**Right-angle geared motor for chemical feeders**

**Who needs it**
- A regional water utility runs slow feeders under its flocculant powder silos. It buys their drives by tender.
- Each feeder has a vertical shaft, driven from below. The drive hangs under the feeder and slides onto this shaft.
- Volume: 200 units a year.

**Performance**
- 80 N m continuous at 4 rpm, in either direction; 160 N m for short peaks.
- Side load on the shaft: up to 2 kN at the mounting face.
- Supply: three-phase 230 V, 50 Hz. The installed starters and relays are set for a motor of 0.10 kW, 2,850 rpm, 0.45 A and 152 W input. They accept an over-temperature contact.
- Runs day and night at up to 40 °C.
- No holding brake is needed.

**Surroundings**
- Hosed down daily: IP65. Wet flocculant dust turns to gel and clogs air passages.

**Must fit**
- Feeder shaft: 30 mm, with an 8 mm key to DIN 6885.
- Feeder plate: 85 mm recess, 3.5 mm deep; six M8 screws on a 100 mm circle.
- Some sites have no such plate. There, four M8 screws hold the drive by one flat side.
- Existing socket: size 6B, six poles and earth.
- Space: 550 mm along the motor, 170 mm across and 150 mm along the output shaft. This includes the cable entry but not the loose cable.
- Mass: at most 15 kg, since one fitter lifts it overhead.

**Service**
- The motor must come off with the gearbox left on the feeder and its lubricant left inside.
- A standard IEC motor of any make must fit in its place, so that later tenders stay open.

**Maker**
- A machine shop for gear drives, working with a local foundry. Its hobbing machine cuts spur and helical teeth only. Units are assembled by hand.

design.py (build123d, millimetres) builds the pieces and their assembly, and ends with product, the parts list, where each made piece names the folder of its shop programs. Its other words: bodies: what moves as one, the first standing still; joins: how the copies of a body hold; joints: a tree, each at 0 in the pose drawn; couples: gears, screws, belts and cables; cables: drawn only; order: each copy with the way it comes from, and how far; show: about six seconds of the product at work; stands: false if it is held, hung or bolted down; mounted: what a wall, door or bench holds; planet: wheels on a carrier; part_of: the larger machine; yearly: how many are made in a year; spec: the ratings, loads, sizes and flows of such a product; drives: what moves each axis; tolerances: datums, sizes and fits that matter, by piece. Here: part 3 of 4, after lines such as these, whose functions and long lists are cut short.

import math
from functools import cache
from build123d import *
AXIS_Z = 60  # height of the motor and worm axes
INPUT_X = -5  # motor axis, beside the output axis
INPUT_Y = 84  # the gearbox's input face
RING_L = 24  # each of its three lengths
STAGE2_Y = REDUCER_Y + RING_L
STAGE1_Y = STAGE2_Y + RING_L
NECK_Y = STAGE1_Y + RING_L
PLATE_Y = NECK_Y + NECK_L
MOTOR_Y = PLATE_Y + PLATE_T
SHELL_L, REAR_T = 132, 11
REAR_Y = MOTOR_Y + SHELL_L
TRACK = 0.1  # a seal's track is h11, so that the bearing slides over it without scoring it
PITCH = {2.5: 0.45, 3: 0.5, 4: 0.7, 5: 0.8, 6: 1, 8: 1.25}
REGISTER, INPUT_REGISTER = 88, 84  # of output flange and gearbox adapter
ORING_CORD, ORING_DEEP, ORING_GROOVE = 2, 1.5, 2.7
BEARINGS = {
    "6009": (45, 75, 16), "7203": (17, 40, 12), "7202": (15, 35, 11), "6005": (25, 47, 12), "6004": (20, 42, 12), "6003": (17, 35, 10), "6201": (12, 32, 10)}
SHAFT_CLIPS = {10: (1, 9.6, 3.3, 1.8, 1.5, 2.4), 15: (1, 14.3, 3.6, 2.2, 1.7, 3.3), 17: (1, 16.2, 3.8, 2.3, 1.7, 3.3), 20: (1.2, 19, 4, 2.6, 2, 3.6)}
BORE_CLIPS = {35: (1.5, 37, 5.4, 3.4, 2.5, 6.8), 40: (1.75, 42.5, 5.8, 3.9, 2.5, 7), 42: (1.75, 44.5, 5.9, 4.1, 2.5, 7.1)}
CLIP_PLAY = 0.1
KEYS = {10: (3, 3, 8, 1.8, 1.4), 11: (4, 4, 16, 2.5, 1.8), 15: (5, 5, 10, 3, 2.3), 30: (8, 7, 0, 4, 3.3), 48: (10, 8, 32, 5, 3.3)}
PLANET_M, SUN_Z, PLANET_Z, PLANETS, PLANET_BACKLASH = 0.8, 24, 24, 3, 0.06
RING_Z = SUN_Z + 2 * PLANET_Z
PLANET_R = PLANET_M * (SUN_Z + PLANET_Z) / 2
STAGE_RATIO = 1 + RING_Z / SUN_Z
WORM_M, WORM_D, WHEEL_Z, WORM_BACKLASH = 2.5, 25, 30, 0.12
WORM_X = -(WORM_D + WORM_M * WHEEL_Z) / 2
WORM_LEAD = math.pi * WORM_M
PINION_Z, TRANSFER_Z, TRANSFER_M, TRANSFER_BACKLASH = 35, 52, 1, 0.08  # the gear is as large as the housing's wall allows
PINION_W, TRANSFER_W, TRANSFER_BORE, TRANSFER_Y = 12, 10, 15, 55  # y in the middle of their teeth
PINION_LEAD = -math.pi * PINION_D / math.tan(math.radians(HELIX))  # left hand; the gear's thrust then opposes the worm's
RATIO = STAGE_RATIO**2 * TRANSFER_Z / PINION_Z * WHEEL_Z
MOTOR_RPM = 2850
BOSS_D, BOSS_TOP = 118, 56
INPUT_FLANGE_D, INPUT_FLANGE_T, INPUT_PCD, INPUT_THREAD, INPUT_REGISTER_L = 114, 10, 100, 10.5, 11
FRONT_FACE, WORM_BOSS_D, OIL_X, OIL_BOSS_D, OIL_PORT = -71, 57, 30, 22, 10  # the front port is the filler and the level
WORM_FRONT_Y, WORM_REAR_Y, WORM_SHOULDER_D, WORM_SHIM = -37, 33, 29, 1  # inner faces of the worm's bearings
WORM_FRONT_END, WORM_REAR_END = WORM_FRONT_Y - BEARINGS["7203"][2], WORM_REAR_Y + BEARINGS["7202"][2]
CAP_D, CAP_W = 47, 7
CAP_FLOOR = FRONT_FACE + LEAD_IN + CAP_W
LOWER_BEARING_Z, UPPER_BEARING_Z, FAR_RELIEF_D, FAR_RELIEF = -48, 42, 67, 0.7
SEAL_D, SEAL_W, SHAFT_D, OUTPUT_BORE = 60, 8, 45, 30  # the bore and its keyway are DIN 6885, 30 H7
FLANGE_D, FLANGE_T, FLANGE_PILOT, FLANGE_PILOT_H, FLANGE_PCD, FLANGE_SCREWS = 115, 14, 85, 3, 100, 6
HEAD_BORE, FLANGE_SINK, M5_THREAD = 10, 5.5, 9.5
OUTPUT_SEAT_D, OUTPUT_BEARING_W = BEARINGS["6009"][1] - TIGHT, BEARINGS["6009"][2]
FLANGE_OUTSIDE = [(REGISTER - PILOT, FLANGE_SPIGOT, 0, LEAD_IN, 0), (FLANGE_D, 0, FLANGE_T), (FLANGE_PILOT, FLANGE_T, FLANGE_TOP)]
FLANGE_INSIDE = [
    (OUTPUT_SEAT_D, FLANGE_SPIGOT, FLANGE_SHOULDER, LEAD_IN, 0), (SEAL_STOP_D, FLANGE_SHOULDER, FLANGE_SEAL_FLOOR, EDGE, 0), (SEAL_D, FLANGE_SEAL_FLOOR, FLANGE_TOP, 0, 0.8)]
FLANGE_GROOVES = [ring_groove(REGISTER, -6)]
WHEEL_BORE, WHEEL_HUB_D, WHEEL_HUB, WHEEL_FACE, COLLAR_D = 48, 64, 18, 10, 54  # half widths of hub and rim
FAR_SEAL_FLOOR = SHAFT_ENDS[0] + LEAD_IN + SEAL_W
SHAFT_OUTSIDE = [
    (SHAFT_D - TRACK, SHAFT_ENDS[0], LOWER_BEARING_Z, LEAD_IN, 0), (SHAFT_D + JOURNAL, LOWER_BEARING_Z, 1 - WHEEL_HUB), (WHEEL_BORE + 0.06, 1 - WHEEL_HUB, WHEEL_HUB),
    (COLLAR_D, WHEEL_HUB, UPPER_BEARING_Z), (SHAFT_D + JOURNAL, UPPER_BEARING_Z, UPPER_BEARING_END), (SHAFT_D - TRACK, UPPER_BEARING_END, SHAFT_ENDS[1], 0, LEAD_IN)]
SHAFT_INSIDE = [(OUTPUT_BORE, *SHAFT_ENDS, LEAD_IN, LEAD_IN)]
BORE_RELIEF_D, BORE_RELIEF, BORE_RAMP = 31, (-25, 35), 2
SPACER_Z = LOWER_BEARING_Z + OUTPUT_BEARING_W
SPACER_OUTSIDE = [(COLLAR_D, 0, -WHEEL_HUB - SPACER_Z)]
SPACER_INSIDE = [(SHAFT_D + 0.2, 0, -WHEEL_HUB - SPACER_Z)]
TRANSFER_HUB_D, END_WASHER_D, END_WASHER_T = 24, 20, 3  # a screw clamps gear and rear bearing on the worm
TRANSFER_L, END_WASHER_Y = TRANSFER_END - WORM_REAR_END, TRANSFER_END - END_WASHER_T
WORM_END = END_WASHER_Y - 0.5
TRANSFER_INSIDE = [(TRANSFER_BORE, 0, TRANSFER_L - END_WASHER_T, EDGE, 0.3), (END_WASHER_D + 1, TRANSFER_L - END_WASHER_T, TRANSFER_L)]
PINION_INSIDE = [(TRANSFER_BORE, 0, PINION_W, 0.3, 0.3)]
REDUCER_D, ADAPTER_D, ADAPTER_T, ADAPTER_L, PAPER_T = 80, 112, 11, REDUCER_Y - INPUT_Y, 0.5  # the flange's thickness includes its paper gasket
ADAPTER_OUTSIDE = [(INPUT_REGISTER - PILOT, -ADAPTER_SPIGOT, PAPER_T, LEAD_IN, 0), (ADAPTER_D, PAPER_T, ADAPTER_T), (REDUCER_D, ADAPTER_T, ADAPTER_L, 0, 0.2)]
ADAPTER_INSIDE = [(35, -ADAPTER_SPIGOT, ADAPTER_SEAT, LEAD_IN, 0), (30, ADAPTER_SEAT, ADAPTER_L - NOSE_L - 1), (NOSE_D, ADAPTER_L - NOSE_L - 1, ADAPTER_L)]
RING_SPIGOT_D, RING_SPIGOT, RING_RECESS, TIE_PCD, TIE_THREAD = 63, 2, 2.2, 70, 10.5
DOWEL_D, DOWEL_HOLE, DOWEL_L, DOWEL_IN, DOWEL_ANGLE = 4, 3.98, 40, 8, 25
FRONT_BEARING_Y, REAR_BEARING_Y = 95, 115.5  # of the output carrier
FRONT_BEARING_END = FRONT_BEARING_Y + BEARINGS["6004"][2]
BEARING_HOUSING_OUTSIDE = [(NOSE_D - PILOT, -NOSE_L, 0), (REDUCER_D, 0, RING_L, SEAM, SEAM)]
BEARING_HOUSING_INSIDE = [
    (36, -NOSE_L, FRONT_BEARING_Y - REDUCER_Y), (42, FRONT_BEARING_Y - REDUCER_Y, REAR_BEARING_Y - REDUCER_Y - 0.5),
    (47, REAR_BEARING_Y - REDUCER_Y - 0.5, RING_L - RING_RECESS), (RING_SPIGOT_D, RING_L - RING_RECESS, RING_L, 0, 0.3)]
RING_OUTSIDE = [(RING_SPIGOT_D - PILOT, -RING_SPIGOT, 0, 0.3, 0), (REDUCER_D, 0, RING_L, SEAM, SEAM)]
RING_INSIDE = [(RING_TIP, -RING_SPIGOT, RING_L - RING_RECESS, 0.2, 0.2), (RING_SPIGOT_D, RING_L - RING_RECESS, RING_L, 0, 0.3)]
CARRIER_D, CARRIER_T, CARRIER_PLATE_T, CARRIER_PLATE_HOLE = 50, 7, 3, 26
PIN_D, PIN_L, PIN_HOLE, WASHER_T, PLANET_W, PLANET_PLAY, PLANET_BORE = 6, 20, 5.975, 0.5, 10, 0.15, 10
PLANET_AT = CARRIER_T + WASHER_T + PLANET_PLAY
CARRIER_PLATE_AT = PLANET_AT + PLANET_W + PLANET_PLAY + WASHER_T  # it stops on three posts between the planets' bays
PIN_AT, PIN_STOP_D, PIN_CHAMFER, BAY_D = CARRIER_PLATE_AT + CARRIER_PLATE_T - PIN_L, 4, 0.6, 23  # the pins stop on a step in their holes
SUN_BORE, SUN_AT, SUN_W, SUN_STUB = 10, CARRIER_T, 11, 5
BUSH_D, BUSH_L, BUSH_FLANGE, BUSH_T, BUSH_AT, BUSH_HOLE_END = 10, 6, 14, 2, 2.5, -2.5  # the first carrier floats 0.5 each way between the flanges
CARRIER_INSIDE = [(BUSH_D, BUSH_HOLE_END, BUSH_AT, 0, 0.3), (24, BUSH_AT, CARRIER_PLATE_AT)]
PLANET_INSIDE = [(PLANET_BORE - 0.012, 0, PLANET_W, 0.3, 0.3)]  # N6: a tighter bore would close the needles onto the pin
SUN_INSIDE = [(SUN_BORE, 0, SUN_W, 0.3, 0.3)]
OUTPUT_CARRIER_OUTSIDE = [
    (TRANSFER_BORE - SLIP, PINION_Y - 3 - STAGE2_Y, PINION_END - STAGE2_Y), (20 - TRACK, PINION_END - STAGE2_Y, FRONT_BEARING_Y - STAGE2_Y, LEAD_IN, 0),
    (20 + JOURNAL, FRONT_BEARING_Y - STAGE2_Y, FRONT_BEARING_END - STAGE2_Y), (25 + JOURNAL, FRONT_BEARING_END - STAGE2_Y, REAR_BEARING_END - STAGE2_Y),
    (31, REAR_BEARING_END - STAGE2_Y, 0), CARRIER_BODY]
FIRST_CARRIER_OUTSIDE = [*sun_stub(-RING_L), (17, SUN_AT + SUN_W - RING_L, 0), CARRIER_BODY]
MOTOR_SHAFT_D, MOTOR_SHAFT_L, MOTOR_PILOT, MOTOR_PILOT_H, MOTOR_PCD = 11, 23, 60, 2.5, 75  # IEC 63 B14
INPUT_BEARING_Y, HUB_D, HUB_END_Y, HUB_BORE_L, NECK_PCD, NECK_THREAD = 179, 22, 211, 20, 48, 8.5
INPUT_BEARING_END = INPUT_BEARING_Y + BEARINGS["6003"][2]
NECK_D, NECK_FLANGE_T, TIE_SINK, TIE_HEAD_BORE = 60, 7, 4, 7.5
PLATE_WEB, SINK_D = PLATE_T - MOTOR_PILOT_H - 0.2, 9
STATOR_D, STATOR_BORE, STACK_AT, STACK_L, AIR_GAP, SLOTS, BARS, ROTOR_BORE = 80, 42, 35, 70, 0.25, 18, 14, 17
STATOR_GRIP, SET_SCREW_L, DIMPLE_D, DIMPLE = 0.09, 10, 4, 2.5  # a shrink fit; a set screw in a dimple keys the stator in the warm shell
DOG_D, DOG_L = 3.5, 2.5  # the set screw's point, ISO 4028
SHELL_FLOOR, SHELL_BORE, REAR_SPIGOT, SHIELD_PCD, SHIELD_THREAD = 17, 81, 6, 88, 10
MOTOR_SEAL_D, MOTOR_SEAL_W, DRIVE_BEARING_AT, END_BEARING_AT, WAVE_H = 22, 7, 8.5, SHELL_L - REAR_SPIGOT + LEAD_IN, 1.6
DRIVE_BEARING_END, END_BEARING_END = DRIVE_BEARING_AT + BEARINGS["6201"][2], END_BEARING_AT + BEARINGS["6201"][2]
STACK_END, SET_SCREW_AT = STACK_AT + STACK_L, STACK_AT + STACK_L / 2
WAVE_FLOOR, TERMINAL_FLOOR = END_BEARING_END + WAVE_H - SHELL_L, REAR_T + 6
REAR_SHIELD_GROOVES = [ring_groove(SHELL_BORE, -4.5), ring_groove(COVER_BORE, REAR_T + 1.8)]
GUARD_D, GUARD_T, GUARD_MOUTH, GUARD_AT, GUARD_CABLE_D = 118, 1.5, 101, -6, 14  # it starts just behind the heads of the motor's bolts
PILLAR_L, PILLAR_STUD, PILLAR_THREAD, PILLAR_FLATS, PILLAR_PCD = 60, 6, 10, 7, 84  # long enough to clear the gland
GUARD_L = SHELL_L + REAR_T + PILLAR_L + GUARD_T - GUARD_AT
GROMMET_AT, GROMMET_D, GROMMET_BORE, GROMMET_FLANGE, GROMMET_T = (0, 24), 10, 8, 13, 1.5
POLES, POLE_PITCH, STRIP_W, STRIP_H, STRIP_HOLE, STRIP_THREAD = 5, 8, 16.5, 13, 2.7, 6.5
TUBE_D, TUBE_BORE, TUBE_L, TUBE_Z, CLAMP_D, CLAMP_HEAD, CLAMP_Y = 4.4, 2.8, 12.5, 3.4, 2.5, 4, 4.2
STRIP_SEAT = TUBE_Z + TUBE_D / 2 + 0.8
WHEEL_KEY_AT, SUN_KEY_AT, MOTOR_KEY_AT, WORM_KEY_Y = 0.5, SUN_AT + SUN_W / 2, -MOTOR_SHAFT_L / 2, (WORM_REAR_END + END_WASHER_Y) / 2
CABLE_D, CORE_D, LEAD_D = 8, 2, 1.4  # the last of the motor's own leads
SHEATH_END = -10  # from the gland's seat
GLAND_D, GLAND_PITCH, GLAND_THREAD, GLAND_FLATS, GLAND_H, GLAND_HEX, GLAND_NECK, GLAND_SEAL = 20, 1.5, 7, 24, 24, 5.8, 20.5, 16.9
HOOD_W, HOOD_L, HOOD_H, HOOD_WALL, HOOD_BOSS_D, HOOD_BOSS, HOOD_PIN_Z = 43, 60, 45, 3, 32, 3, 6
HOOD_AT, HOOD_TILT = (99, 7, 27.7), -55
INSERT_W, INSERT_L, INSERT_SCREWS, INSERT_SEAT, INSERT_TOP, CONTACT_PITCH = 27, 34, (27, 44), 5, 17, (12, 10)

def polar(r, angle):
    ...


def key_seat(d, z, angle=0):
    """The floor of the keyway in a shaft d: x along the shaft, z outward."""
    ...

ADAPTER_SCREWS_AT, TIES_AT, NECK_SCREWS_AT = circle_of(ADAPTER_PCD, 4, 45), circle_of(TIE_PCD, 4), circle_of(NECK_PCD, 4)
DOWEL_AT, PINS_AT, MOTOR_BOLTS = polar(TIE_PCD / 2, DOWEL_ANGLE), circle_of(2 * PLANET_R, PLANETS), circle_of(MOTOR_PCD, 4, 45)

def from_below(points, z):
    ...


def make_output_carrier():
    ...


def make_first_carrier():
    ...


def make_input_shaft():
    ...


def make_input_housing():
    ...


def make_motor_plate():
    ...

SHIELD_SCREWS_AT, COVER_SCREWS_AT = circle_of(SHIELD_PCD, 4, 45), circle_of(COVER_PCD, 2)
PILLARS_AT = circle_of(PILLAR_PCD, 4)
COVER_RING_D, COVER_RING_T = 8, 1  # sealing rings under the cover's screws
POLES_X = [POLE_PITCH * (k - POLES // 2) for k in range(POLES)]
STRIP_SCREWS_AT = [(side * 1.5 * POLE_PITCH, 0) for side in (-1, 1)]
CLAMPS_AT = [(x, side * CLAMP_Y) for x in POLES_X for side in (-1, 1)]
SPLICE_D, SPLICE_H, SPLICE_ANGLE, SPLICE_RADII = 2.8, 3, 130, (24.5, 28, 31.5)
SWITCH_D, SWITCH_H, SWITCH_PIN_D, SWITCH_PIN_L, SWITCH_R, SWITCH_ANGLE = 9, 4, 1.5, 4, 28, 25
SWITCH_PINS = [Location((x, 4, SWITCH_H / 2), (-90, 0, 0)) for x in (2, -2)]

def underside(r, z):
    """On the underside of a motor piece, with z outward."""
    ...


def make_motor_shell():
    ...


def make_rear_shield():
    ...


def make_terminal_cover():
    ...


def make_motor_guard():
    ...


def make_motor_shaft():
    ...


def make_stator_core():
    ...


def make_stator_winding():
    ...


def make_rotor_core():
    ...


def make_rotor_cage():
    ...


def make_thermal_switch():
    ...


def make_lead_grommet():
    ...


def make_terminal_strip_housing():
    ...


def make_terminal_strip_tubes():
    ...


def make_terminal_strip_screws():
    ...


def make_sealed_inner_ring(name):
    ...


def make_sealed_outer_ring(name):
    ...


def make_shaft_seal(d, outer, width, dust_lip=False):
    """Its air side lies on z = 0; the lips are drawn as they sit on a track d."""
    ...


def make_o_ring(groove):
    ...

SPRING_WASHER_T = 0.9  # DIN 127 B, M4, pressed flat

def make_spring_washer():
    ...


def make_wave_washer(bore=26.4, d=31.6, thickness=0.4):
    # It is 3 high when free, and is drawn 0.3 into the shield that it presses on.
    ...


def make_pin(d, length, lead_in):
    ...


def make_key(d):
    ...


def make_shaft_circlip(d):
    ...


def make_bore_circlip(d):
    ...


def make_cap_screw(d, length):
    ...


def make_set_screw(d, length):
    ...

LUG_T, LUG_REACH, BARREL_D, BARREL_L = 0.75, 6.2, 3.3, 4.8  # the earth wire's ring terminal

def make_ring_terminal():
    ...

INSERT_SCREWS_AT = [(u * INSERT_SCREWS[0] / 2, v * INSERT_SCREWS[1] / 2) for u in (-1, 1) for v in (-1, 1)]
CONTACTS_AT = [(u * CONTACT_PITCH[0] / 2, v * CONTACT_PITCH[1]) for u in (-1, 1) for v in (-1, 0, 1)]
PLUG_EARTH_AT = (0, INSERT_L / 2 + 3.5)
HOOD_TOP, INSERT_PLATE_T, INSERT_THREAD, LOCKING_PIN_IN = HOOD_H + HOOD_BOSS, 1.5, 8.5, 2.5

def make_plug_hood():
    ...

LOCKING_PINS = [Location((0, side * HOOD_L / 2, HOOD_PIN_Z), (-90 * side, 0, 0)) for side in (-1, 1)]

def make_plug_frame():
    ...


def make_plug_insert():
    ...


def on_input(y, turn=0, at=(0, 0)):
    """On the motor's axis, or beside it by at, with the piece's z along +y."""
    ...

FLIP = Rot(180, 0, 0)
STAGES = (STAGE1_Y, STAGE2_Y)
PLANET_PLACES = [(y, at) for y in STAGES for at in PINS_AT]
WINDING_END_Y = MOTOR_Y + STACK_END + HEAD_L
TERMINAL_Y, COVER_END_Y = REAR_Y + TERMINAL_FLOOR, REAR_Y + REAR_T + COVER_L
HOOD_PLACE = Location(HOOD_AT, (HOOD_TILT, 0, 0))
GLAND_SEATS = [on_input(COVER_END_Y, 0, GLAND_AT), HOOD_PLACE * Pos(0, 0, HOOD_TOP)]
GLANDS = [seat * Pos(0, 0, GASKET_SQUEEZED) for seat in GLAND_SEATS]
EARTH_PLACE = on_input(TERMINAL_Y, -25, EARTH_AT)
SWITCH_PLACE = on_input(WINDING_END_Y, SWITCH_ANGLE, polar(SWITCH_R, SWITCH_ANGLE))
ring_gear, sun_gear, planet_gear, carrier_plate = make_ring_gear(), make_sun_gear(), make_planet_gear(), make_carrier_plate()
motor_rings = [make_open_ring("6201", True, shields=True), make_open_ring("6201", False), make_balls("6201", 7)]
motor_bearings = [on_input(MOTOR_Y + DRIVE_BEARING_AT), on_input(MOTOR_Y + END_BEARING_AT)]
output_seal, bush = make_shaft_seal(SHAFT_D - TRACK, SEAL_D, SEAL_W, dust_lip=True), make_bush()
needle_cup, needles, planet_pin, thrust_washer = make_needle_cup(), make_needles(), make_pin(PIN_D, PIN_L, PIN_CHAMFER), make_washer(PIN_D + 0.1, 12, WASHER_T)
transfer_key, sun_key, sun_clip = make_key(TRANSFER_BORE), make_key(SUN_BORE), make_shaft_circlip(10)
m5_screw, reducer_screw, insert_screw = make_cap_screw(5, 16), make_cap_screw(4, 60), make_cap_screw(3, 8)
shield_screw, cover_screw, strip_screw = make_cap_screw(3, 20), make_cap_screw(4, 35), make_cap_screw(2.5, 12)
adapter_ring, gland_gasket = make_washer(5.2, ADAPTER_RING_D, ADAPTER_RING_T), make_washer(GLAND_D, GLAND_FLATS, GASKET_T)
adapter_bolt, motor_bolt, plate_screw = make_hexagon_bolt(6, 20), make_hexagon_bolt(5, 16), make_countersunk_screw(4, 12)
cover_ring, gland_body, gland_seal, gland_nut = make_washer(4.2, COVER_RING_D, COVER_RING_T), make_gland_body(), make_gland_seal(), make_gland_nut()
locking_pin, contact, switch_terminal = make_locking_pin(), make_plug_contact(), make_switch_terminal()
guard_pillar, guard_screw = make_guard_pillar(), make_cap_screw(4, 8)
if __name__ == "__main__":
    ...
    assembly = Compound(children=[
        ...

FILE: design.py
        on_input(FRONT_BEARING_END) * make_bore_circlip(42),  # Carrier bore circlip-1
        on_input(FRONT_BEARING_Y) * FLIP * make_shaft_circlip(20),  # Carrier circlip-1
        on_input(STAGE2_Y - DOWEL_IN, 0, DOWEL_AT) * make_pin(DOWEL_D, DOWEL_L, 0.4),  # Ring dowel-1
        *[on_input(y) * ring_gear for y in STAGES],  # Ring gear
        on_input(STAGE2_Y) * make_output_carrier(),  # Output carrier-1
        on_input(STAGE1_Y) * make_first_carrier(),  # First carrier-1
        *[on_input(y + CARRIER_PLATE_AT) * carrier_plate for y in STAGES],  # Carrier plate
        *[on_input(y + BUSH_AT) * bush for y in STAGES],  # Pilot bush
        *[on_input(y + SUN_AT) * sun_gear for y in STAGES],  # Sun gear
        *[on_input(y) * key_seat(SUN_BORE, SUN_KEY_AT).location * sun_key for y in STAGES],  # Sun key
        *[on_input(y + SUN_AT) * FLIP * sun_clip for y in STAGES],  # Sun circlip
        *[on_input(y + PLANET_AT, 180 / PLANET_Z, at) * planet_gear for y, at in PLANET_PLACES],  # Planet gear
        *[on_input(y + PLANET_AT + PLANET_W / 2, 0, at) * needle_cup for y, at in PLANET_PLACES],  # Needle bearing cup
        *[on_input(y + PLANET_AT + PLANET_W / 2, 0, at) * needles for y, at in PLANET_PLACES],  # Needle bearing needles
        *[on_input(y + PIN_AT, 0, at) * planet_pin for y, at in PLANET_PLACES],  # Planet pin
        *[on_input(y + z, 0, at) * thrust_washer for z in (CARRIER_T, CARRIER_PLATE_AT - WASHER_T) for y, at in PLANET_PLACES],  # Thrust washer
        on_input(STAGE1_Y) * make_input_shaft(),  # Input shaft-1
        on_input(NECK_Y) * make_input_housing(),  # Input housing-1
        on_input(INPUT_BEARING_Y) * make_sealed_outer_ring("6003"),  # Input bearing outer ring-1
        on_input(INPUT_BEARING_Y) * make_sealed_inner_ring("6003"),  # Input bearing inner ring-1
        on_input(INPUT_BEARING_END) * make_bore_circlip(35),  # Input bore circlip-1
        on_input(INPUT_BEARING_Y) * FLIP * make_shaft_circlip(17),  # Input circlip-1
        *[on_input(NECK_Y + NECK_FLANGE_T - TIE_SINK, 0, at) * reducer_screw for at in TIES_AT],  # Reducer screw
        on_input(PLATE_Y) * make_motor_plate(),  # Motor plate-1
        *[on_input(PLATE_Y + PLATE_WEB, 0, at) * plate_screw for at in NECK_SCREWS_AT],  # Plate screw
        *[on_input(PLATE_Y, 15, at) * FLIP * motor_bolt for at in MOTOR_BOLTS],  # Motor bolt

        on_input(MOTOR_Y) * make_motor_shell(),  # Motor shell-1
        on_input(MOTOR_Y) * underside(STATOR_D / 2 - DIMPLE + SET_SCREW_L, SET_SCREW_AT) * make_set_screw(5, SET_SCREW_L),  # Stator screw-1
        on_input(REAR_Y) * make_rear_shield(),  # Rear shield-1
        on_input(MOTOR_Y) * make_motor_shaft(),  # Motor shaft-1
        on_input(MOTOR_Y) * key_seat(MOTOR_SHAFT_D, MOTOR_KEY_AT).location * make_key(MOTOR_SHAFT_D),  # Motor key-1
        on_input(MOTOR_Y + STACK_AT) * make_stator_core(),  # Motor stator-1
        on_input(MOTOR_Y + STACK_AT) * make_stator_winding(),  # Stator winding-1
        on_input(MOTOR_Y + STACK_AT) * make_rotor_core(),  # Motor rotor-1
        on_input(MOTOR_Y + STACK_AT) * make_rotor_cage(),  # Rotor cage-1
        *[place * motor_rings[0] for place in motor_bearings],  # Motor bearing outer ring
        *[place * motor_rings[1] for place in motor_bearings],  # Motor bearing inner ring
        *[place * motor_rings[2] for place in motor_bearings],  # Motor bearing balls
        on_input(MOTOR_Y + END_BEARING_END) * make_wave_washer(),  # Wave washer-1
        on_input(MOTOR_Y + MOTOR_SEAL_W) * FLIP * make_shaft_seal(12 - TRACK, MOTOR_SEAL_D, MOTOR_SEAL_W),  # Motor seal-1
        on_input(REAR_Y + REAR_SHIELD_GROOVES[0][1] + ORING_GROOVE / 2) * make_o_ring(REAR_SHIELD_GROOVES[0]),  # Shield O-ring-1
        *[on_input(REAR_Y + REAR_T, 0, at) * shield_screw for at in SHIELD_SCREWS_AT],  # Shield screw
        on_input(TERMINAL_Y, 0, GROMMET_AT) * make_lead_grommet(),  # Lead grommet-1
        on_input(TERMINAL_Y) * make_terminal_strip_housing(),  # Terminal strip housing-1
        on_input(TERMINAL_Y) * make_terminal_strip_tubes(),  # Terminal strip tubes-1
        on_input(TERMINAL_Y) * make_terminal_strip_screws(),  # Terminal strip screws-1
        *[on_input(TERMINAL_Y + STRIP_SEAT, 0, at) * strip_screw for at in STRIP_SCREWS_AT],  # Strip screw
        on_input(REAR_Y + REAR_SHIELD_GROOVES[1][1] + ORING_GROOVE / 2) * make_o_ring(REAR_SHIELD_GROOVES[1]),  # Cover O-ring-1
        on_input(REAR_Y + REAR_T) * make_terminal_cover(),  # Terminal cover-1
        *[on_input(COVER_END_Y, 0, at) * cover_ring for at in COVER_SCREWS_AT],  # Cover screw ring
        *[on_input(COVER_END_Y + COVER_RING_T, 0, at) * cover_screw for at in COVER_SCREWS_AT],  # Cover screw
        *[on_input(REAR_Y + REAR_T, 0, at) * guard_pillar for at in PILLARS_AT],  # Guard pillar
        on_input(MOTOR_Y + GUARD_AT) * make_motor_guard(),  # Motor guard-1
        *[on_input(MOTOR_Y + GUARD_AT + GUARD_L, 0, at) * guard_screw for at in PILLARS_AT],  # Guard screw
        SWITCH_PLACE * make_thermal_switch(),  # Thermal switch-1
        *[SWITCH_PLACE * place * switch_terminal for place in SWITCH_PINS],  # Thermal switch terminal
        EARTH_PLACE * make_ring_terminal(),  # Earth terminal-1
        EARTH_PLACE * Pos(0, 0, LUG_T) * make_spring_washer(),  # Earth lock washer-1
        EARTH_PLACE * Pos(0, 0, LUG_T + SPRING_WASHER_T) * make_cap_screw(4, 8),  # Earth screw-1
        *[place * gland_gasket for place in GLAND_SEATS],  # Cable gland gasket
        *[place * gland_body for place in GLANDS],  # Cable gland body
        *[place * gland_seal for place in GLANDS],  # Cable gland seal
        *[place * gland_nut for place in GLANDS],  # Cable gland nut

        HOOD_PLACE * make_plug_hood(),  # Plug hood-1
        *[HOOD_PLACE * place * locking_pin for place in LOCKING_PINS],  # Plug locking pin
        HOOD_PLACE * make_plug_insert(),  # Plug insert-1
        HOOD_PLACE * make_plug_frame(),  # Plug insert frame-1
        *[HOOD_PLACE * Pos(*at) * contact for at in CONTACTS_AT],  # Plug contact
        *[HOOD_PLACE * place * insert_screw for place in from_below(INSERT_SCREWS_AT, INSERT_SEAT - INSERT_PLATE_T)],  # Insert screw
    ])


# ================================================================ product
def copies(piece, *numbers):
    return [f"{piece}-{n}" for n in numbers or (1,)]


def made(folder, material, finish):
    return {"folder": folder, "material": material, "finish": finish}


def bought(name, material, finish, grams=None, **more):
    return {"bought": name, "material": material, "finish": finish, **({"grams": grams} if grams else {}), **more}


def thread(male, d, pitch, start, end):
    return {"male": male, "d": d, "pitch": pitch, "from": list(start), "to": list(end)}


def shaft_clip(d):
    t, groove = SHAFT_CLIPS[d][:2]
    return bought(f"shaft circlip DIN 471 {d} x {t}, groove {groove} x {t + CLIP_PLAY:g}", "spring steel", "blackened spring steel", flexible=True)


def bore_clip(d):
    t, groove = BORE_CLIPS[d][:2]
    return bought(f"bore circlip DIN 472 {d} x {t}, groove {groove} x {t + CLIP_PLAY:g}", "spring steel", "blackened spring steel", flexible=True)


def key(d):
    return bought("parallel key DIN6885 A {} x {} x {}, steel C45".format(*KEYS[d]), "steel C45", "bright steel")


def hinge(name, on, at, axis=(0, 1, 0)):
    return {"name": name, "type": "hinge", "on": on, "moves": name, "at": list(at), "axis": list(axis)}


def put(names, way=None, travel=0, **more):
    names = [names] if isinstance(names, str) else names
    return {"put": names, **({"from": list(way), "travel": travel} if way else {}), **more}


def spot(place, point, way):
    """A point of a cable and its direction, from a piece's place."""
    origin = place.position
    return ["frame", list((place * Pos(*point)).position), list(((place * Pos(*way)).position - origin).normalized())]


def fit(step, size, position=None, z=None, **more):
    """The tolerance of a turned step, on its size as drawn."""
    d, start, end, *_ = step
    return {"at": [*polar(d / 2, 200), (start + end) / 2 if z is None else z], "size": size, **({"position": position} if position else {}), **more}


def level(r, z, place=0.05):
    """The tolerance of a face across the axis."""
    return {"at": [*polar(r, 200), z], "place": place}


def drawing(face, *features):
    """Datum A is the face at (r, z), and datum B the first feature."""
    return {"general": "ISO 2768-mK", "datums": [level(*face)["at"], features[0]["at"]], "features": list(features)}


def pin_limits(z):
    return [{"at": [x + PIN_HOLE / 2, y, z], "size": "JS7", "position": 0.03} for x, y in PINS_AT]


CARRIER_LIMITS = [
    fit(CARRIER_INSIDE[0], "H7", 0.03), level(BUSH_D / 2 + 1, BUSH_AT), *pin_limits(CARRIER_T / 2),
    {"at": [PLANET_R - PIN_D + 1, 0, CARRIER_T], "place": 0.05}, {"at": [-PLANET_R, 0, CARRIER_PLATE_AT], "place": 0.05}]
ALUMINIUM, CASE_STEEL, ALLOY_STEEL = "aluminium 6061-T6", "case-hardening steel 16MnCr5", "alloy steel 42CrMo4"
BALL_BEARINGS = {
    "Output": "deep groove ball bearing 6009 C3, 45 x 75 x 16, C 22 kN, C0 14.6 kN", "Worm": "angular contact ball bearing 7203 B, 17 x 40 x 12, C 11 kN, C0 5.9 kN",
    "Rear worm": "angular contact ball bearing 7202 B, 15 x 35 x 11, C 8.8 kN, C0 4.65 kN",
    "Motor": "deep groove ball bearing 6201-2Z C3, shielded and greased for life, 12 x 32 x 10, C 7.3 kN, C0 3.1 kN"}
FLANGE_BEARING = "deep groove ball bearing 6009-2RS C3, sealed and greased for life, 45 x 75 x 16, C 22 kN, C0 14.6 kN"
WORM_SET = "of a matched worm gear set, centre distance 50, 30:1, module 2.5, right hand"
STRIP = "terminal strip, 5 poles, 2.5 mm2, 450 V, 24 A"
NEEDLE_BEARING, GLAND = "drawn cup needle bearing HK0609, 6 x 10 x 9", "nickel-plated cable gland M20 x 1.5, IP68, tightened on an 8 mm cable"
MOTOR = "frameless three-phase induction motor 80 x 70, wound stator and cage rotor, 2 poles, 230 V 0.45 A 100 W, 2850 rpm, class F"
HOOD, INSERT = "heavy-duty connector hood, size 6B, top entry M20, two locking pins, IP65", "heavy-duty connector plug insert, size 6B, 6 pins and earth, 16 A 500 V, keyed"
SWITCH = "bimetal thermal switch 150 C in an insulating case, normally closed, 250 V 2.5 A"
REAR, FORE, ABOVE, BELOW = (0, 1, 0), (0, -1, 0), (0, 0, 1), (0, 0, -1)

HOOD_UP = (0, *polar(1, 90 + HOOD_TILT))
HOOD_DOWN = tuple(-v for v in HOOD_UP)
CARRIERS = ("first carrier", "output carrier")
PLANET_NUMBERS = range(1, 2 * PLANETS + 1)
FOUR = (1, 2, 3, 4)
CORE_COLOURS = [f"{colour} plastic" for colour in ("brown", "black", "grey", "white", "white")]
GEAR_WAY = [[INPUT_X - WORM_X - 13, 0, 0], [0, 45, 0]]  # from behind the worm's end, out through the adapter's register


def bearing(piece, n=1, balls=False):
    return [f"{piece} {part}-{n}" for part in ("outer ring", "inner ring", "balls")[:2 + balls]]


def stage_numbers(stage):
    return PLANET_NUMBERS[(stage - 1) * PLANETS:stage * PLANETS]


def carried(stage):
    """What goes round with the carrier of stage 1 or 2."""
    # Needles and thrust washers are free to turn on their pins
    numbers = stage_numbers(stage)
    return [
        f"Carrier plate-{stage}", f"Pilot bush-{stage}", *copies("Planet pin", *numbers), *copies("Needle bearing needles", *numbers),
        *copies("Thrust washer", *numbers, *(n + 2 * PLANETS for n in numbers))]


def sun(stage):
    return [f"Sun gear-{stage}", f"Sun key-{stage}", f"Sun circlip-{stage}"]


def carrier_steps(stage, name):
    numbers = stage_numbers(stage)
    return [
        put(name), put(f"Pilot bush-{stage}", REAR, 10), put(copies("Planet pin", *numbers), REAR, 10), put(copies("Thrust washer", *numbers), REAR, 20),
        *[step for n in numbers for step in (
            {"group": f"planet {n}", "steps": [put(f"Planet gear-{n}"), put([f"Needle bearing cup-{n}", f"Needle bearing needles-{n}"], REAR, 12)]}, put(f"@planet {n}", REAR, 20))],
        put(copies("Thrust washer", *(n + 2 * PLANETS for n in numbers)), REAR, 6), put(f"Carrier plate-{stage}", REAR, 6)]


def sun_steps(stage):
    return [put(f"Sun key-{stage}", (1, 0, 0), 6), put(f"Sun gear-{stage}", FORE, 22), put(f"Sun circlip-{stage}", FORE, 10)]


def bolt_steps(piece, places, length):
    """Bolts that come in from the side, and then along their holes."""
    return [put(f"{piece}-{k}", path=[[0, length, 0], [u, 0, -v]]) for k, (u, v) in enumerate(places, 1)]


def gland(n):
    return [f"Cable gland {part}-{n}" for part in ("body", "seal", "nut")]


def core(finish, motor_end, k, terminal):
    """Core k of six, in the terminal room and in the plug; between them it lies in the sheath."""
    sides = 60 * k, math.degrees(math.atan2(terminal[1], terminal[0]))
    motor_start, plug_start = (spot(place, (*polar(CORE_D, side), SHEATH_END), (*polar(spread, side), -1)) for place, side, spread in zip(GLANDS, sides, (0.1, 0.6)))
    in_motor, in_plug = [motor_start, *motor_end], [plug_start, spot(HOOD_PLACE, (*terminal, INSERT_TOP + 1), (0, 0, -1))]
    return [{"d": CORE_D, "finish": finish, "through": way} for way in (in_motor, in_plug)]


def in_pole(k, side):
    """The points of a wire in the strip's pole k, on the cable's side (-1) or the motor's (1)."""
    return [spot(on_input(TERMINAL_Y), (POLES_X[k], side * y, TUBE_Z), (0, 1, 0)) for y in (CLAMP_Y - 2, STRIP_W / 2)[::side]]


def lead(finish, k, end):
    """A lead of the motor, from pole k through the grommet and over the winding's head."""
    x, y = (LEAD_D + 0.05) * (k - POLES // 2), GROMMET_AT[1]
    bow = spot(on_input(TERMINAL_Y), (0.35 * POLES_X[k] + 0.65 * x, y - 5, 7.5), (x - POLES_X[k], 8, 0))
    through = [spot(on_input(TERMINAL_Y), (x, y, z), (0, 0, -1)) for z in (GROMMET_T, -TERMINAL_FLOOR - REAR_SPIGOT)]
    side, bend = math.copysign(1, x - 0.1), REAR_Y - REAR_SPIGOT - WINDING_END_Y - SPLICE_H / 2
    on_head = spot(on_input(WINDING_END_Y), (x + side * bend, y + 1.5 - abs(x), SPLICE_H / 2), (side, 0.25 - abs(x) / 5, 0))
    return {"d": LEAD_D, "finish": finish, "through": [*in_pole(k, 1), bow, *through, on_head, end]}


def splice(k):
    return spot(on_input(WINDING_END_Y, SPLICE_ANGLE), (SPLICE_RADII[k], -SPLICE_D / 2, SPLICE_H / 2), (0, 1, 0))


def switch_pin(k):
    return spot(SWITCH_PLACE * SWITCH_PINS[k], (0, 0, SWITCH_PIN_L), (0, 0, -1))


product = {
    "name": "Right-angle geared motor drive unit",
    "yearly": 200,
    "pieces": {
        "Gear housing": made("gear_housing", "aluminium A356", "#8f8b86 cast aluminium"),
        "Output flange": made("output_flange", ALUMINIUM, "aluminium"),
        "Hollow shaft": made("hollow_shaft", ALLOY_STEEL, "bright steel"),
        "Wheel spacer": made("wheel_spacer", "steel C45", "bright steel"),
        "Transfer gear": made("transfer_gear", CASE_STEEL, "steel"),
        "Transfer pinion": made("transfer_pinion", CASE_STEEL, "steel"),
        "End washer": made("end_washer", "steel C45", "bright steel"),
        "Adapter gasket": made("adapter_gasket", "card", "#4a4438 gasket paper"),
        "Gearbox adapter": made("gearbox_adapter", ALUMINIUM, "aluminium"),
        "Bearing housing": made("bearing_housing", ALUMINIUM, "#232325 anodised aluminium"),
        # Painted on the outside only: the teeth, spigots and joint faces are masked.
        "Ring gear": made("ring_gear", ALLOY_STEEL, "black paint"),
        "Output carrier": made("output_carrier", ALLOY_STEEL, "bright steel"),
        "First carrier": made("first_carrier", ALLOY_STEEL, "bright steel"),
        "Carrier plate": made("carrier_plate", ALLOY_STEEL, "bright steel"),
        "Sun gear": made("sun_gear", CASE_STEEL, "steel"),
        "Planet gear": made("planet_gear", CASE_STEEL, "steel"),
        "Input shaft": made("input_shaft", ALLOY_STEEL, "bright steel"),
        "Input housing": made("input_housing", ALUMINIUM, "aluminium"),
        "Motor plate": made("motor_plate", ALUMINIUM, "aluminium"),
        "Motor shell": made("motor_shell", ALUMINIUM, "anodised aluminium"),
        "Rear shield": made("rear_shield", ALUMINIUM, "aluminium"),
        "Terminal cover": made("terminal_cover", ALUMINIUM, "aluminium"),
        "Motor guard": made("motor_guard", "stainless steel 304", "stainless steel"),
        "Motor shaft": made("motor_shaft", "steel C45", "bright steel"),

        # A gear maker supplies worm and wheel as a pair, with their ends and bore finished.
        "Worm shaft": bought(f"worm shaft {WORM_SET}, case-hardened to 59 HRC and ground", CASE_STEEL, "ground steel",
                             threads=[thread(False, 5, PITCH[5], (0, 0, WORM_END), (0, 0, WORM_END - M5_THREAD - 0.5))]),
        "Worm wheel": bought(f"throated worm wheel {WORM_SET}, CuSn12Ni2, bore 48 H7 with keyway", "phosphor bronze", "bronze"),
        "Motor stator": bought(MOTOR, "laminated silicon steel", "dark steel"),
        "Stator winding": bought(MOTOR, "copper", "copper", 480),
        "Motor rotor": bought(MOTOR, "laminated silicon steel", "dark steel"),
        "Rotor cage": bought(MOTOR, "aluminium", "aluminium"),
        "Thermal switch": bought(SWITCH, "PBT-GF30", "blue plastic", 2),
        "Thermal switch terminal": bought(SWITCH, "brass", "tin"),
        "Terminal strip housing": bought(STRIP, "pa6", "white plastic", 4.4),
        "Terminal strip tubes": bought(STRIP, "brass", "brass", 4.8, threads=[
            thread(False, CLAMP_D, PITCH[2.5], (*at, TUBE_Z + TUBE_BORE / 2), (*at, TUBE_Z + TUBE_D / 2 - 0.2)) for at in CLAMPS_AT]),
        "Terminal strip screws": bought(STRIP, "zinc steel", "zinc steel", 1.9, threads=[
            thread(True, CLAMP_D, PITCH[2.5], (*at, TUBE_Z + TUBE_BORE / 2), (*at, STRIP_H - 1.5 - 0.7 * CLAMP_D)) for at in CLAMPS_AT]),
        "Lead grommet": bought("flanged cable grommet 8 x 10 x 23, silicone", "silicone", "black rubber"),
        **{f"{piece} bearing {part}": bought(name, "bearing steel", "ground steel") for piece, name in BALL_BEARINGS.items() for part in ("outer ring", "inner ring", "balls")},
        "Flange bearing outer ring": bought(FLANGE_BEARING, "bearing steel", "ground steel", 180),
        "Flange bearing inner ring": bought(FLANGE_BEARING, "bearing steel", "ground steel", 70),
        **{f"{piece} bearing {part} ring": {"bought": f"BEARING {size}"} for part in ("outer", "inner")
           for piece, size in (("Front carrier", 6004), ("Rear carrier", 6005), ("Input", 6003))},
        "Needle bearing cup": bought(NEEDLE_BEARING, "case-hardened sheet steel", "bright steel", 1.38),
        "Needle bearing needles": bought(NEEDLE_BEARING, "bearing steel 100Cr6 needles in a steel cage", "bright steel", 1.12),
        "Pilot bush": bought("flanged sintered bush 6 x 10 x 6, flange 14 x 2", "sintered bronze", "bronze"),
        "Planet pin": bought("hardened dowel pin 6 h6 x 20, steel, 60 HRC, ground", "bearing steel 100Cr6", "ground steel"),
        "Thrust washer": bought("shim ring 6 x 12 x 0.5, steel, DIN 988", "spring steel", "bright steel"),
        "Output shim": bought("shim ring 60 x 75 x 1, steel, DIN 988", "steel", "bright steel"),
        "Worm shim": bought("shim ring 28 x 40 x 1, steel, DIN 988", "steel", "bright steel"),
        "Wave washer": bought("wave spring washer for bearing 6201, 31.6 x 26.4 x 0.4, 3 high, 50 N at 1.6", "spring steel", "bright steel", 0.744, flexible=True),
        "Output seal": bought("rotary shaft seal 45 x 60 x 8, type AS, fkm", "rubber FKM", "#43292b rubber", 23),
        "Adapter seal": bought("rotary shaft seal 20 x 35 x 7, type A, nbr", "rubber NBR", "black rubber", 9),
        "Motor seal": bought("rotary shaft seal 12 x 22 x 7, type A, fkm", "rubber FKM", "black rubber", 4),
        "End cap": bought("bore sealing cap VK 47 x 7, nbr on steel", "rubber NBR", "black rubber", 17),
        **{f"{piece} O-ring": {"bought": f"ORING {groove[0]:g}x{ORING_CORD}", "material": "rubber NBR"}
           for piece, groove in zip(("Flange", "Shield", "Cover"), FLANGE_GROOVES + REAR_SHIELD_GROOVES)},
        "Oil plug": bought("screw plug DIN908 M10x1, steel, hexagon socket 5", "mild steel S235", "zinc steel", 7.3, threads=[thread(True, OIL_PORT, 1, (0, 0, -1.5), (0, 0, -8))]),
        # The rings that get wet are aluminium, like what they lie on.
        "Oil plug ring": bought("flat sealing ring DIN 7603 10 x 14 x 1, aluminium, for M10", "aluminium 1050-H14", "aluminium"),
        "Cover screw ring": bought("flat sealing ring DIN 7603 4 x 8 x 1, aluminium, for M4", "aluminium 1050-H14", "aluminium"),
        "Adapter screw ring": bought("flat sealing ring DIN 7603 5 x 9 x 1, copper, for M5", "copper", "copper"),
        "Cable gland gasket": bought("flat gasket for an M20 cable gland, 20 x 24 x 1.5, nbr", "rubber NBR", "black rubber"),
        "Wheel key": key(WHEEL_BORE), "Transfer key": key(TRANSFER_BORE), "Sun key": key(SUN_BORE), "Motor key": key(MOTOR_SHAFT_D),
        "Gear circlip": shaft_clip(15), "Carrier circlip": shaft_clip(20), "Sun circlip": shaft_clip(10), "Input circlip": shaft_clip(17),
        "Worm bore circlip": bore_clip(40), "Carrier bore circlip": bore_clip(42), "Input bore circlip": bore_clip(35),
        "Ring dowel": {"bought": f"ISO2338 {DOWEL_D}x{DOWEL_L}"},
        **{piece: {"bought": size, "finish": "stainless steel"} for piece, size in (
            ("Flange screw", "ISO4762 M5x16"), ("Adapter screw", "ISO4762 M5x16"), ("Adapter bolt", "ISO4017 M6x20"), ("Motor bolt", "ISO4017 M5x16"), ("Reducer screw", "ISO4762 M4x60"),
            ("Plate screw", "ISO10642 M4x12"), ("Gear screw", "ISO4762 M5x12"), ("Shield screw", "ISO4762 M3x20"),
            ("Cover screw", "ISO4762 M4x35"), ("Guard screw", "ISO4762 M4x8"), ("Strip screw", "ISO4762 M2.5x12"), ("Earth screw", "ISO4762 M4x8"), ("Insert screw", "ISO4762 M3x8"))},
        "Stator screw": bought(f"set screw with dog point ISO4028 M5x{SET_SCREW_L}, stainless steel A2", "stainless steel 304", "stainless steel", threads=[
            thread(True, 5, PITCH[5], (0, 0, 0), (0, 0, DOG_L - SET_SCREW_L))]),
        "Guard pillar": bought(f"hexagon spacer bolt M4 x {PILLAR_L}, {PILLAR_FLATS} across flats, stud {PILLAR_STUD}, stainless steel A2", "stainless steel 304", "stainless steel", threads=[
            thread(True, 4, PITCH[4], (0, 0, 0), (0, 0, -PILLAR_STUD)), thread(False, 4, PITCH[4], (0, 0, PILLAR_L), (0, 0, PILLAR_L - PILLAR_THREAD))]),
        "Earth lock washer": bought("spring lock washer M4, DIN 127 B, 4.1 x 7.6 x 0.9", "zinc steel", "zinc steel", 0.186),
        "Earth terminal": bought("crimp ring terminal M4, bare, 0.5-1.5 mm2", "copper, tinned", "tin", 0.56),
        "Cable gland body": bought(GLAND, "brass", "nickel-plated", 27.6, threads=[thread(True, GLAND_D, GLAND_PITCH, (0, 0, 0), (0, 0, -GLAND_THREAD))]),
        "Cable gland seal": bought(GLAND, "rubber", "black", 3),
        "Cable gland nut": bought(GLAND, "brass", "nickel-plated", 18),
        "Plug hood": bought(HOOD, "aluminium A380", "black paint", threads=[
            thread(False, GLAND_D, GLAND_PITCH, (0, 0, HOOD_TOP), (0, 0, HOOD_H - HOOD_WALL - 1)),
            *[thread(False, 3, PITCH[3], (x, y, INSERT_SEAT), (x, y, INSERT_SEAT + INSERT_THREAD)) for x, y in INSERT_SCREWS_AT]]),
        "Plug locking pin": bought(HOOD, "stainless steel 304", "stainless steel"),
        "Plug insert": bought(INSERT, "PC V0", "light grey plastic"),
        "Plug insert frame": bought(INSERT, "zinc", "zinc steel"),
        "Plug contact": bought(INSERT, "brass", "silver"),
    },
    "bodies": {
        "frame": ["Gear housing-1"],
        "output": ["Hollow shaft-1", "Worm wheel-1", "Wheel key-1", "Wheel spacer-1", "Output bearing inner ring-1", "Flange bearing inner ring-1"],
        "worm": ["Worm shaft-1", "Transfer gear-1", "Transfer key-1", "End washer-1", "Gear screw-1", "Worm bearing inner ring-1", "Rear worm bearing inner ring-1"],
        "output carrier": [
            "Output carrier-1", "Transfer pinion-1", "Transfer key-2", "Gear circlip-1", "Carrier circlip-1",
            "Front carrier bearing inner ring-1", "Rear carrier bearing inner ring-1", *carried(2)],
        "first carrier": ["First carrier-1", *sun(2), *carried(1)],
        "rotor": [
            "Motor shaft-1", "Motor rotor-1", "Rotor cage-1", "Motor key-1", *copies("Motor bearing inner ring", 1, 2), *copies("Motor bearing balls", 1, 2),
            "Input shaft-1", "Input bearing inner ring-1", "Input circlip-1", *sun(1)],
        **{f"planet {n}": [f"Planet gear-{n}", f"Needle bearing cup-{n}"] for n in PLANET_NUMBERS},
    },
    # The stator and the worm wheel are shrink fits; housing and flange are warmed for their bearings
    # The plug's contacts are crimped on their cores and latch in the insert, and its locking pins come riveted in the hood
    # The thermal switch is bonded to the winding's head with resin, and laced down with its cores
    "joins": [[a, b, "press"] for a, b in [
        ("Worm wheel-1", "Hollow shaft-1"), ("Motor rotor-1", "Motor shaft-1"), ("Motor stator-1", "Motor shell-1"), ("Ring dowel-1", "Bearing housing-1"),
        ("Output seal-1", "Output flange-1"), ("Output seal-2", "Gear housing-1"), ("End cap-1", "Gear housing-1"),
        ("Output bearing outer ring-1", "Gear housing-1"), ("Flange bearing outer ring-1", "Output flange-1"),
        ("Adapter seal-1", "Gearbox adapter-1"), ("Motor seal-1", "Motor shell-1"), ("Lead grommet-1", "Rear shield-1"),
        ("Output bearing inner ring-1", "Hollow shaft-1"), ("Flange bearing inner ring-1", "Hollow shaft-1"), ("Worm bearing inner ring-1", "Worm shaft-1"),
        *[(ring, "Motor shaft-1") for ring in copies("Motor bearing inner ring", 1, 2)],
        ("Front carrier bearing inner ring-1", "Output carrier-1"), ("Rear carrier bearing inner ring-1", "Output carrier-1"), ("Input bearing inner ring-1", "Input shaft-1"),
        ("Pilot bush-1", "First carrier-1"), ("Pilot bush-2", "Output carrier-1"),
        *[(pin, "Plug hood-1") for pin in copies("Plug locking pin", 1, 2)], *[(pin, "Plug insert-1") for pin in copies("Plug contact", *FOUR, 5, 6)],
        *[(f"Needle bearing cup-{n}", f"Planet gear-{n}") for n in PLANET_NUMBERS],
        *[(f"Planet pin-{n}", piece) for stage, name in ((1, "First carrier-1"), (2, "Output carrier-1")) for n in stage_numbers(stage) for piece in (name, f"Carrier plate-{stage}")]]]
    + [["Thermal switch-1", "Stator winding-1", "glue"]],
    "joints": [
        hinge("output", "frame", (0, 0, AXIS_Z), ABOVE), hinge("worm", "frame", (WORM_X, 0, AXIS_Z)),
        hinge("output carrier", "frame", (INPUT_X, FRONT_BEARING_END, AXIS_Z)), hinge("first carrier", "frame", (INPUT_X, STAGE2_Y + BUSH_AT, AXIS_Z)),
        hinge("rotor", "frame", (INPUT_X, MOTOR_Y + DRIVE_BEARING_END, AXIS_Z)),
        *[hinge(f"planet {n}", CARRIERS[(n - 1) // PLANETS], on_input(y + PLANET_AT + PLANET_W / 2, 0, at).position) for n, (y, at) in zip(PLANET_NUMBERS, PLANET_PLACES)]],
    # Ratios are counted from the output back to the rotor; the power runs the other way.
    "couples": [
        {"follows": "worm", "drive": "output", "ratio": WHEEL_Z, "between": ["Worm shaft-1", "Worm wheel-1"]},
        {"follows": "output carrier", "drive": "worm", "ratio": -TRANSFER_Z / PINION_Z, "between": ["Transfer pinion-1", "Transfer gear-1"]},
        *[{"follows": f"planet {n}", "drive": CARRIERS[stage - 1], "ratio": -RING_Z / PLANET_Z, "between": [f"Planet gear-{n}", f"Ring gear-{stage}"], "planet": True}
          for stage in (2, 1) for n in stage_numbers(stage)],
        {"follows": "first carrier", "drive": "output carrier", "ratio": STAGE_RATIO, "between": ["Sun gear-2", "Planet gear-4"], "planet": True},
        {"follows": "rotor", "drive": "first carrier", "ratio": STAGE_RATIO, "between": ["Sun gear-1", "Planet gear-1"], "planet": True}],
    # The motor's 0.335 N m, less 0.06 for its seal and bearings, x 713 x 0.90 (planets, helical pair, bearings) x 0.53 (worm) gives 93 N m; it pulls out at twice its rating.
    # The wheel's flanks bear about 380 MPa at the rated torque. The worm is no brake.
    "drives": [{"joint": "output", "by": ["Motor stator-1", "Motor rotor-1"], "rated": 80, "peak": 160, "speed": 6 * MOTOR_RPM / RATIO, "brake": False}],
    # Supply: one rail, 3 x 230 V 50 Hz, 0.45 A (2.3 A at the start), from the host machine's fuses, overload relay and contactor, which its stop button drops.
    # Motor: U, V, W from the plug to poles 1 to 3 of the terminal strip, and on by its own leads to the winding.
    # Earth: from the plug's frame to the ring terminal on the rear shield, which four screws clamp on the shell's bare end face; the set screw bonds the stator to the shell.
    # Thermal switch: poles 4 and 5, in the contactor's coil circuit. The six cores are 0.75 mm2, in one sheath. No brake, encoder or fan.
    # The cable ends on the hot rear shield: its cores and sheath are heat-resistant, cross-linked, for 125 C
    "cables": [
        {"d": CABLE_D, "finish": "black rubber", "through": [
            spot(GLANDS[0], (0, 0, SHEATH_END), (0, 0, 1)), spot(GLANDS[0], (0, 0, GLAND_H + 1), (0, 0, 1)),
            ["frame", [24, 447, 69], [0.95, 0.05, -0.3]], ["frame", [80, 411, 52], [0.65, -0.76, 0]], ["frame", [107, 358, 66], [0.22, -0.92, 0.35]],
            ["frame", [106, 312, 84], [-0.08, -1, 0.25]], ["frame", [103, 223, 90], [-0.04, -1, 0]], ["frame", [94, 125, 94], [0, -1, 0]],
            spot(GLANDS[1], (0, 0, GLAND_H + 1), (0, 0, -1)), spot(GLANDS[1], (0, 0, SHEATH_END), (0, 0, -1))]},
        *core("green plastic", [spot(EARTH_PLACE, (LUG_REACH + BARREL_L, 0, BARREL_D / 2), (-1, 0, 0))], 5, PLUG_EARTH_AT),
        *[way for k, (finish, side) in enumerate(zip(CORE_COLOURS, (4, 3, 2, 1, 0))) for way in core(finish, in_pole(k, -1), side, CONTACTS_AT[k])],
        *[lead(finish, k, end) for k, (finish, end) in enumerate(zip(CORE_COLOURS, (splice(0), splice(1), splice(2), switch_pin(0), switch_pin(1))))]],
    # Not listed: anaerobic sealant on the joint faces from the adapter to the motor and on the set screw, and thread lock on the screws that carry no earth
    # Not listed: grease in the reducer and the seals' lips; 0.45 l of polyglycol oil in the gearbox, up to the front port
    # Not listed: the motor's leads are drawn through the grommet as the shield goes home; the cable runs through the guard's back and is wired before the guard goes on, and the plug hangs on it
    # Seals pass keyways on a fitting sleeve, and a sleeve backs each inner ring that a shaft is pressed into
    "order": [
        put("Gear housing-1"), put(bearing("Output bearing", 1, True), ABOVE, 110), put(bearing("Rear worm bearing", 1, True), FORE, 120),
        {"group": "output shaft", "steps": [
            put("Hollow shaft-1"), put("Wheel key-1", (1, 0, 0), 10), put("Worm wheel-1", BELOW, 80), put("Wheel spacer-1", BELOW, 45),
            put(bearing("Flange bearing"), ABOVE, 35)]},
        put("@output shaft", ABOVE, 120), put("Output shim-1", ABOVE, 20),
        {"group": "flange", "steps": [put("Output flange-1"), put("Flange O-ring-1", BELOW, 12)]},
        put("@flange", ABOVE, 35), put(copies("Flange screw", *FOUR, 5, 6), ABOVE, 25), put("Output seal-1", ABOVE, 12), put("Output seal-2", BELOW, 12),
        {"group": "worm", "steps": [put("Worm shaft-1"), put(bearing("Worm bearing", 1, True), FORE, 15)]},
        put("@worm", path=[[0, -5 * WORM_LEAD, 0], [0, -95, 0]], lead=WORM_LEAD, at=[WORM_X, 0, AXIS_Z]),
        put("Worm shim-1", FORE, 25), put("Worm bore circlip-1", FORE, 25), put("End cap-1", FORE, 10),
        put("Transfer key-1", path=[[4, 0, 0], [0, TRANSFER_L - 3, 0], *GEAR_WAY]),
        {"group": "transfer gear", "steps": [put("Transfer gear-1"), put("End washer-1", REAR, 5)]},
        put("@transfer gear", path=[[0, TRANSFER_L - 3, 0], *GEAR_WAY]), put("Gear screw-1", REAR, 40),
        put("Oil plug ring-1", FORE, 5), put("Oil plug-1", FORE, 12), put("Oil plug ring-2", BELOW, 14), put("Oil plug-2", BELOW, 20),
        {"group": "reducer", "steps": [
            put("Bearing housing-1"), put(bearing("Front carrier bearing"), REAR, 38), put("Carrier bore circlip-1", REAR, 26),
            put("Ring dowel-1", REAR, 12),
            {"group": "second stage", "steps": [*carrier_steps(2, "Output carrier-1"), put(bearing("Rear carrier bearing"), FORE, 85)]},
            put("@second stage", REAR, 88), put("Carrier circlip-1", FORE, 52), put("Ring gear-2", REAR, 38),
            {"group": "first stage", "steps": [*carrier_steps(1, "First carrier-1"), *sun_steps(2)]}, put("@first stage", REAR, 36), put("Ring gear-1", REAR, 28),
            {"group": "input", "steps": [
                put("Input housing-1"), put(bearing("Input bearing"), REAR, 32), put("Input bore circlip-1", REAR, 22), put("Input shaft-1", REAR, 58),
                put("Input circlip-1", FORE, 28), *sun_steps(1)]},
            put("@input", REAR, 28), put(copies("Reducer screw", *FOUR), REAR, 90),
            {"group": "adapter", "steps": [put("Gearbox adapter-1"), put("Adapter seal-1", FORE, 14)]},
            put("@adapter", FORE, 64), put(copies("Adapter screw ring", *FOUR), FORE, 26), put(copies("Adapter screw", *FOUR), FORE, 42),
            put("Transfer key-2", (1, 0, 0), 6), put("Transfer pinion-1", FORE, 18), put("Gear circlip-1", FORE, 6), put("Adapter gasket-1", FORE, 40)]},
        put("@reducer", REAR, 42, lead=PINION_LEAD, at=[INPUT_X, 0, AXIS_Z]), put(copies("Adapter bolt", *FOUR), REAR, 25),
        put("Motor plate-1", REAR, 10), put(copies("Plate screw", *FOUR), REAR, 18),
        {"group": "motor", "steps": [
            put("Motor shell-1"), put(["Motor stator-1", "Stator winding-1"], REAR, 115), put("Stator screw-1", BELOW, 10),
            put(["Thermal switch-1", *copies("Thermal switch terminal", 1, 2)], REAR, 15),
            {"group": "rotor", "steps": [
                put("Motor shaft-1"), put(["Motor rotor-1", "Rotor cage-1"], FORE, 140), put(bearing("Motor bearing", 1, True), FORE, 45), put(bearing("Motor bearing", 2, True), REAR, 12)]},
            put("@rotor", REAR, 160), put("Motor seal-1", FORE, 34),
            {"group": "rear shield", "steps": [
                put("Rear shield-1"), put("Shield O-ring-1", FORE, 8), put("Cover O-ring-1", REAR, 8), put("Wave washer-1", FORE, 15), put("Lead grommet-1", REAR, 25)]},
            put("@rear shield", REAR, 15), put(copies("Shield screw", *FOUR), REAR, 22),
            put([f"Terminal strip {part}-1" for part in ("housing", "tubes", "screws")], REAR, 10), put(copies("Strip screw", 1, 2), REAR, 20),
            put("Earth terminal-1", REAR, 10), put("Earth lock washer-1", REAR, 10), put("Earth screw-1", REAR, 12),
            {"group": "terminal cover", "steps": [put("Terminal cover-1"), put("Cable gland gasket-1", REAR, 5), put(gland(1), REAR, 10)]},
            put("@terminal cover", REAR, 22), put(copies("Cover screw ring", 1, 2), REAR, 5), put(copies("Cover screw", 1, 2), REAR, 38),
            put("Motor key-1", (1, 0, 0), 6)]},
        put("@motor", REAR, 26), *bolt_steps("Motor bolt", MOTOR_BOLTS, -17),
        {"group": "plug", "steps": [
            put(["Plug hood-1", *copies("Plug locking pin", 1, 2)]), put("Cable gland gasket-2", HOOD_UP, 5), put(gland(2), HOOD_UP, 10),
            put(["Plug insert-1", "Plug insert frame-1", *copies("Plug contact", *FOUR, 5, 6)], HOOD_DOWN, 22), put(copies("Insert screw", *FOUR), HOOD_DOWN, 28)]},
        put("@plug", (1, 0, 0), 30),
        put(copies("Guard pillar", *FOUR), REAR, 10), put("Motor guard-1", REAR, 215), put(copies("Guard screw", *FOUR), REAR, 12)],
    "show": [{"move": {"output": 180}, "seconds": 7.6, "steady": True}],

    "tolerances": {
        "Gear housing": drawing(
            (FLANGE_PCD / 2 + 5, BOSS_TOP), fit((REGISTER, UPPER_BEARING_Z, BOSS_TOP), "H7"), fit((OUTPUT_SEAT_D, LOWER_BEARING_Z, SPACER_Z), "JS7", 0.03),
            fit((SEAL_D, -AXIS_Z, FAR_SEAL_FLOOR), "H8", 0.1), level(FAR_RELIEF_D / 2 + 2, LOWER_BEARING_Z),
            *[{"at": [x - d / 2, y, 0], "size": size, "position": position} for x, d, y, size, position in (
                (WORM_X, BEARINGS["7203"][1], WORM_FRONT_END + 5, "H7", 0.04), (WORM_X, BEARINGS["7202"][1], WORM_REAR_Y + 5, "H7", 0.04),
                (WORM_X, CAP_D, CAP_FLOOR - 3, "H8", 0.2), (INPUT_X, -INPUT_REGISTER, INPUT_Y - 5, "H7", 0.05))]),
        "Output flange": drawing(
            (FLANGE_PCD / 2, 0), fit(FLANGE_OUTSIDE[0], "js6", z=-9), fit(FLANGE_INSIDE[0], "JS7", 0.03), fit(FLANGE_INSIDE[2], "H8", 0.08), fit(FLANGE_OUTSIDE[2], "h7", 0.05)),
        "Hollow shaft": drawing(
            (COLLAR_D / 2 - 2, WHEEL_HUB), fit(SHAFT_OUTSIDE[1], "js6"), fit(SHAFT_OUTSIDE[4], "js6", 0.02), fit(SHAFT_OUTSIDE[2], "js6", 0.02),
            *[fit(SHAFT_OUTSIDE[k], "js9", 0.05, ra=0.4) for k in (0, 5)], *[fit(SHAFT_INSIDE[0], "H7", 0.03, z, ra=0.8) for z in (BORE_RELIEF[0] - 15, BORE_RELIEF[1] + 15)]),
        "Wheel spacer": drawing((COLLAR_D / 2 - 2, 0), fit(SPACER_INSIDE[0], "H9"), level(COLLAR_D / 2 - 2, SPACER_OUTSIDE[0][2])),
        "Transfer gear": drawing((TRANSFER_HUB_D / 2 - 2, 0), fit(TRANSFER_INSIDE[0], "H7")),
        "Transfer pinion": drawing((TRANSFER_HUB_D / 2, 0), fit(PINION_INSIDE[0], "H7"), level(TRANSFER_HUB_D / 2, PINION_W)),
        "Gearbox adapter": drawing((INPUT_PCD / 2, PAPER_T), fit(ADAPTER_OUTSIDE[0], "js6"), fit(ADAPTER_INSIDE[0], "H8", 0.05), fit(ADAPTER_INSIDE[2], "H7", 0.04)),
        "Bearing housing": drawing(
            (TIE_PCD / 2, RING_L), fit(BEARING_HOUSING_INSIDE[3], "H7"), *[fit(step, "H7", 0.03) for step in BEARING_HOUSING_INSIDE[1:3]],
            fit(BEARING_HOUSING_OUTSIDE[0], "js7", 0.04), level(BEARING_HOUSING_INSIDE[1][0] / 2 - 1.5, BEARING_HOUSING_INSIDE[1][1])),
        "Ring gear": drawing((TIE_PCD / 2, 0), fit(RING_OUTSIDE[0], "js7"), fit(RING_INSIDE[1], "H7", 0.03), level(TIE_PCD / 2, RING_L)),
        "Output carrier": drawing(
            (BEARINGS["6004"][0] / 2 + 1, FRONT_BEARING_END - STAGE2_Y), fit(OUTPUT_CARRIER_OUTSIDE[2], "js6"), fit(OUTPUT_CARRIER_OUTSIDE[3], "js6", 0.02),
            fit(OUTPUT_CARRIER_OUTSIDE[1], "js9", 0.05, ra=0.4), fit(OUTPUT_CARRIER_OUTSIDE[0], "js7", 0.03), *CARRIER_LIMITS),
        "First carrier": drawing((PIN_D / 2 + 1, SUN_STUB - RING_L), fit(FIRST_CARRIER_OUTSIDE[1], "js7"), fit(FIRST_CARRIER_OUTSIDE[0], "js7", 0.03), *CARRIER_LIMITS),
        "Carrier plate": {"general": "ISO 2768-mK", "features": pin_limits(CARRIER_PLATE_T / 2)},
        # Each plate is clamped on its carrier's posts for a last pass of the reamer through both; the two are marked, and stay a pair.
        "together": [["First carrier", "Carrier plate"], ["Output carrier", "Carrier plate"]],
        "Sun gear": drawing((SUN_BORE / 2 + 2, 0), fit(SUN_INSIDE[0], "H7"), level(SUN_BORE / 2 + 2, SUN_W)),
        "Planet gear": drawing((PLANET_BORE / 2 + 2, 0), fit(PLANET_INSIDE[0], "JS6"), level(PLANET_BORE / 2 + 2, PLANET_W)),
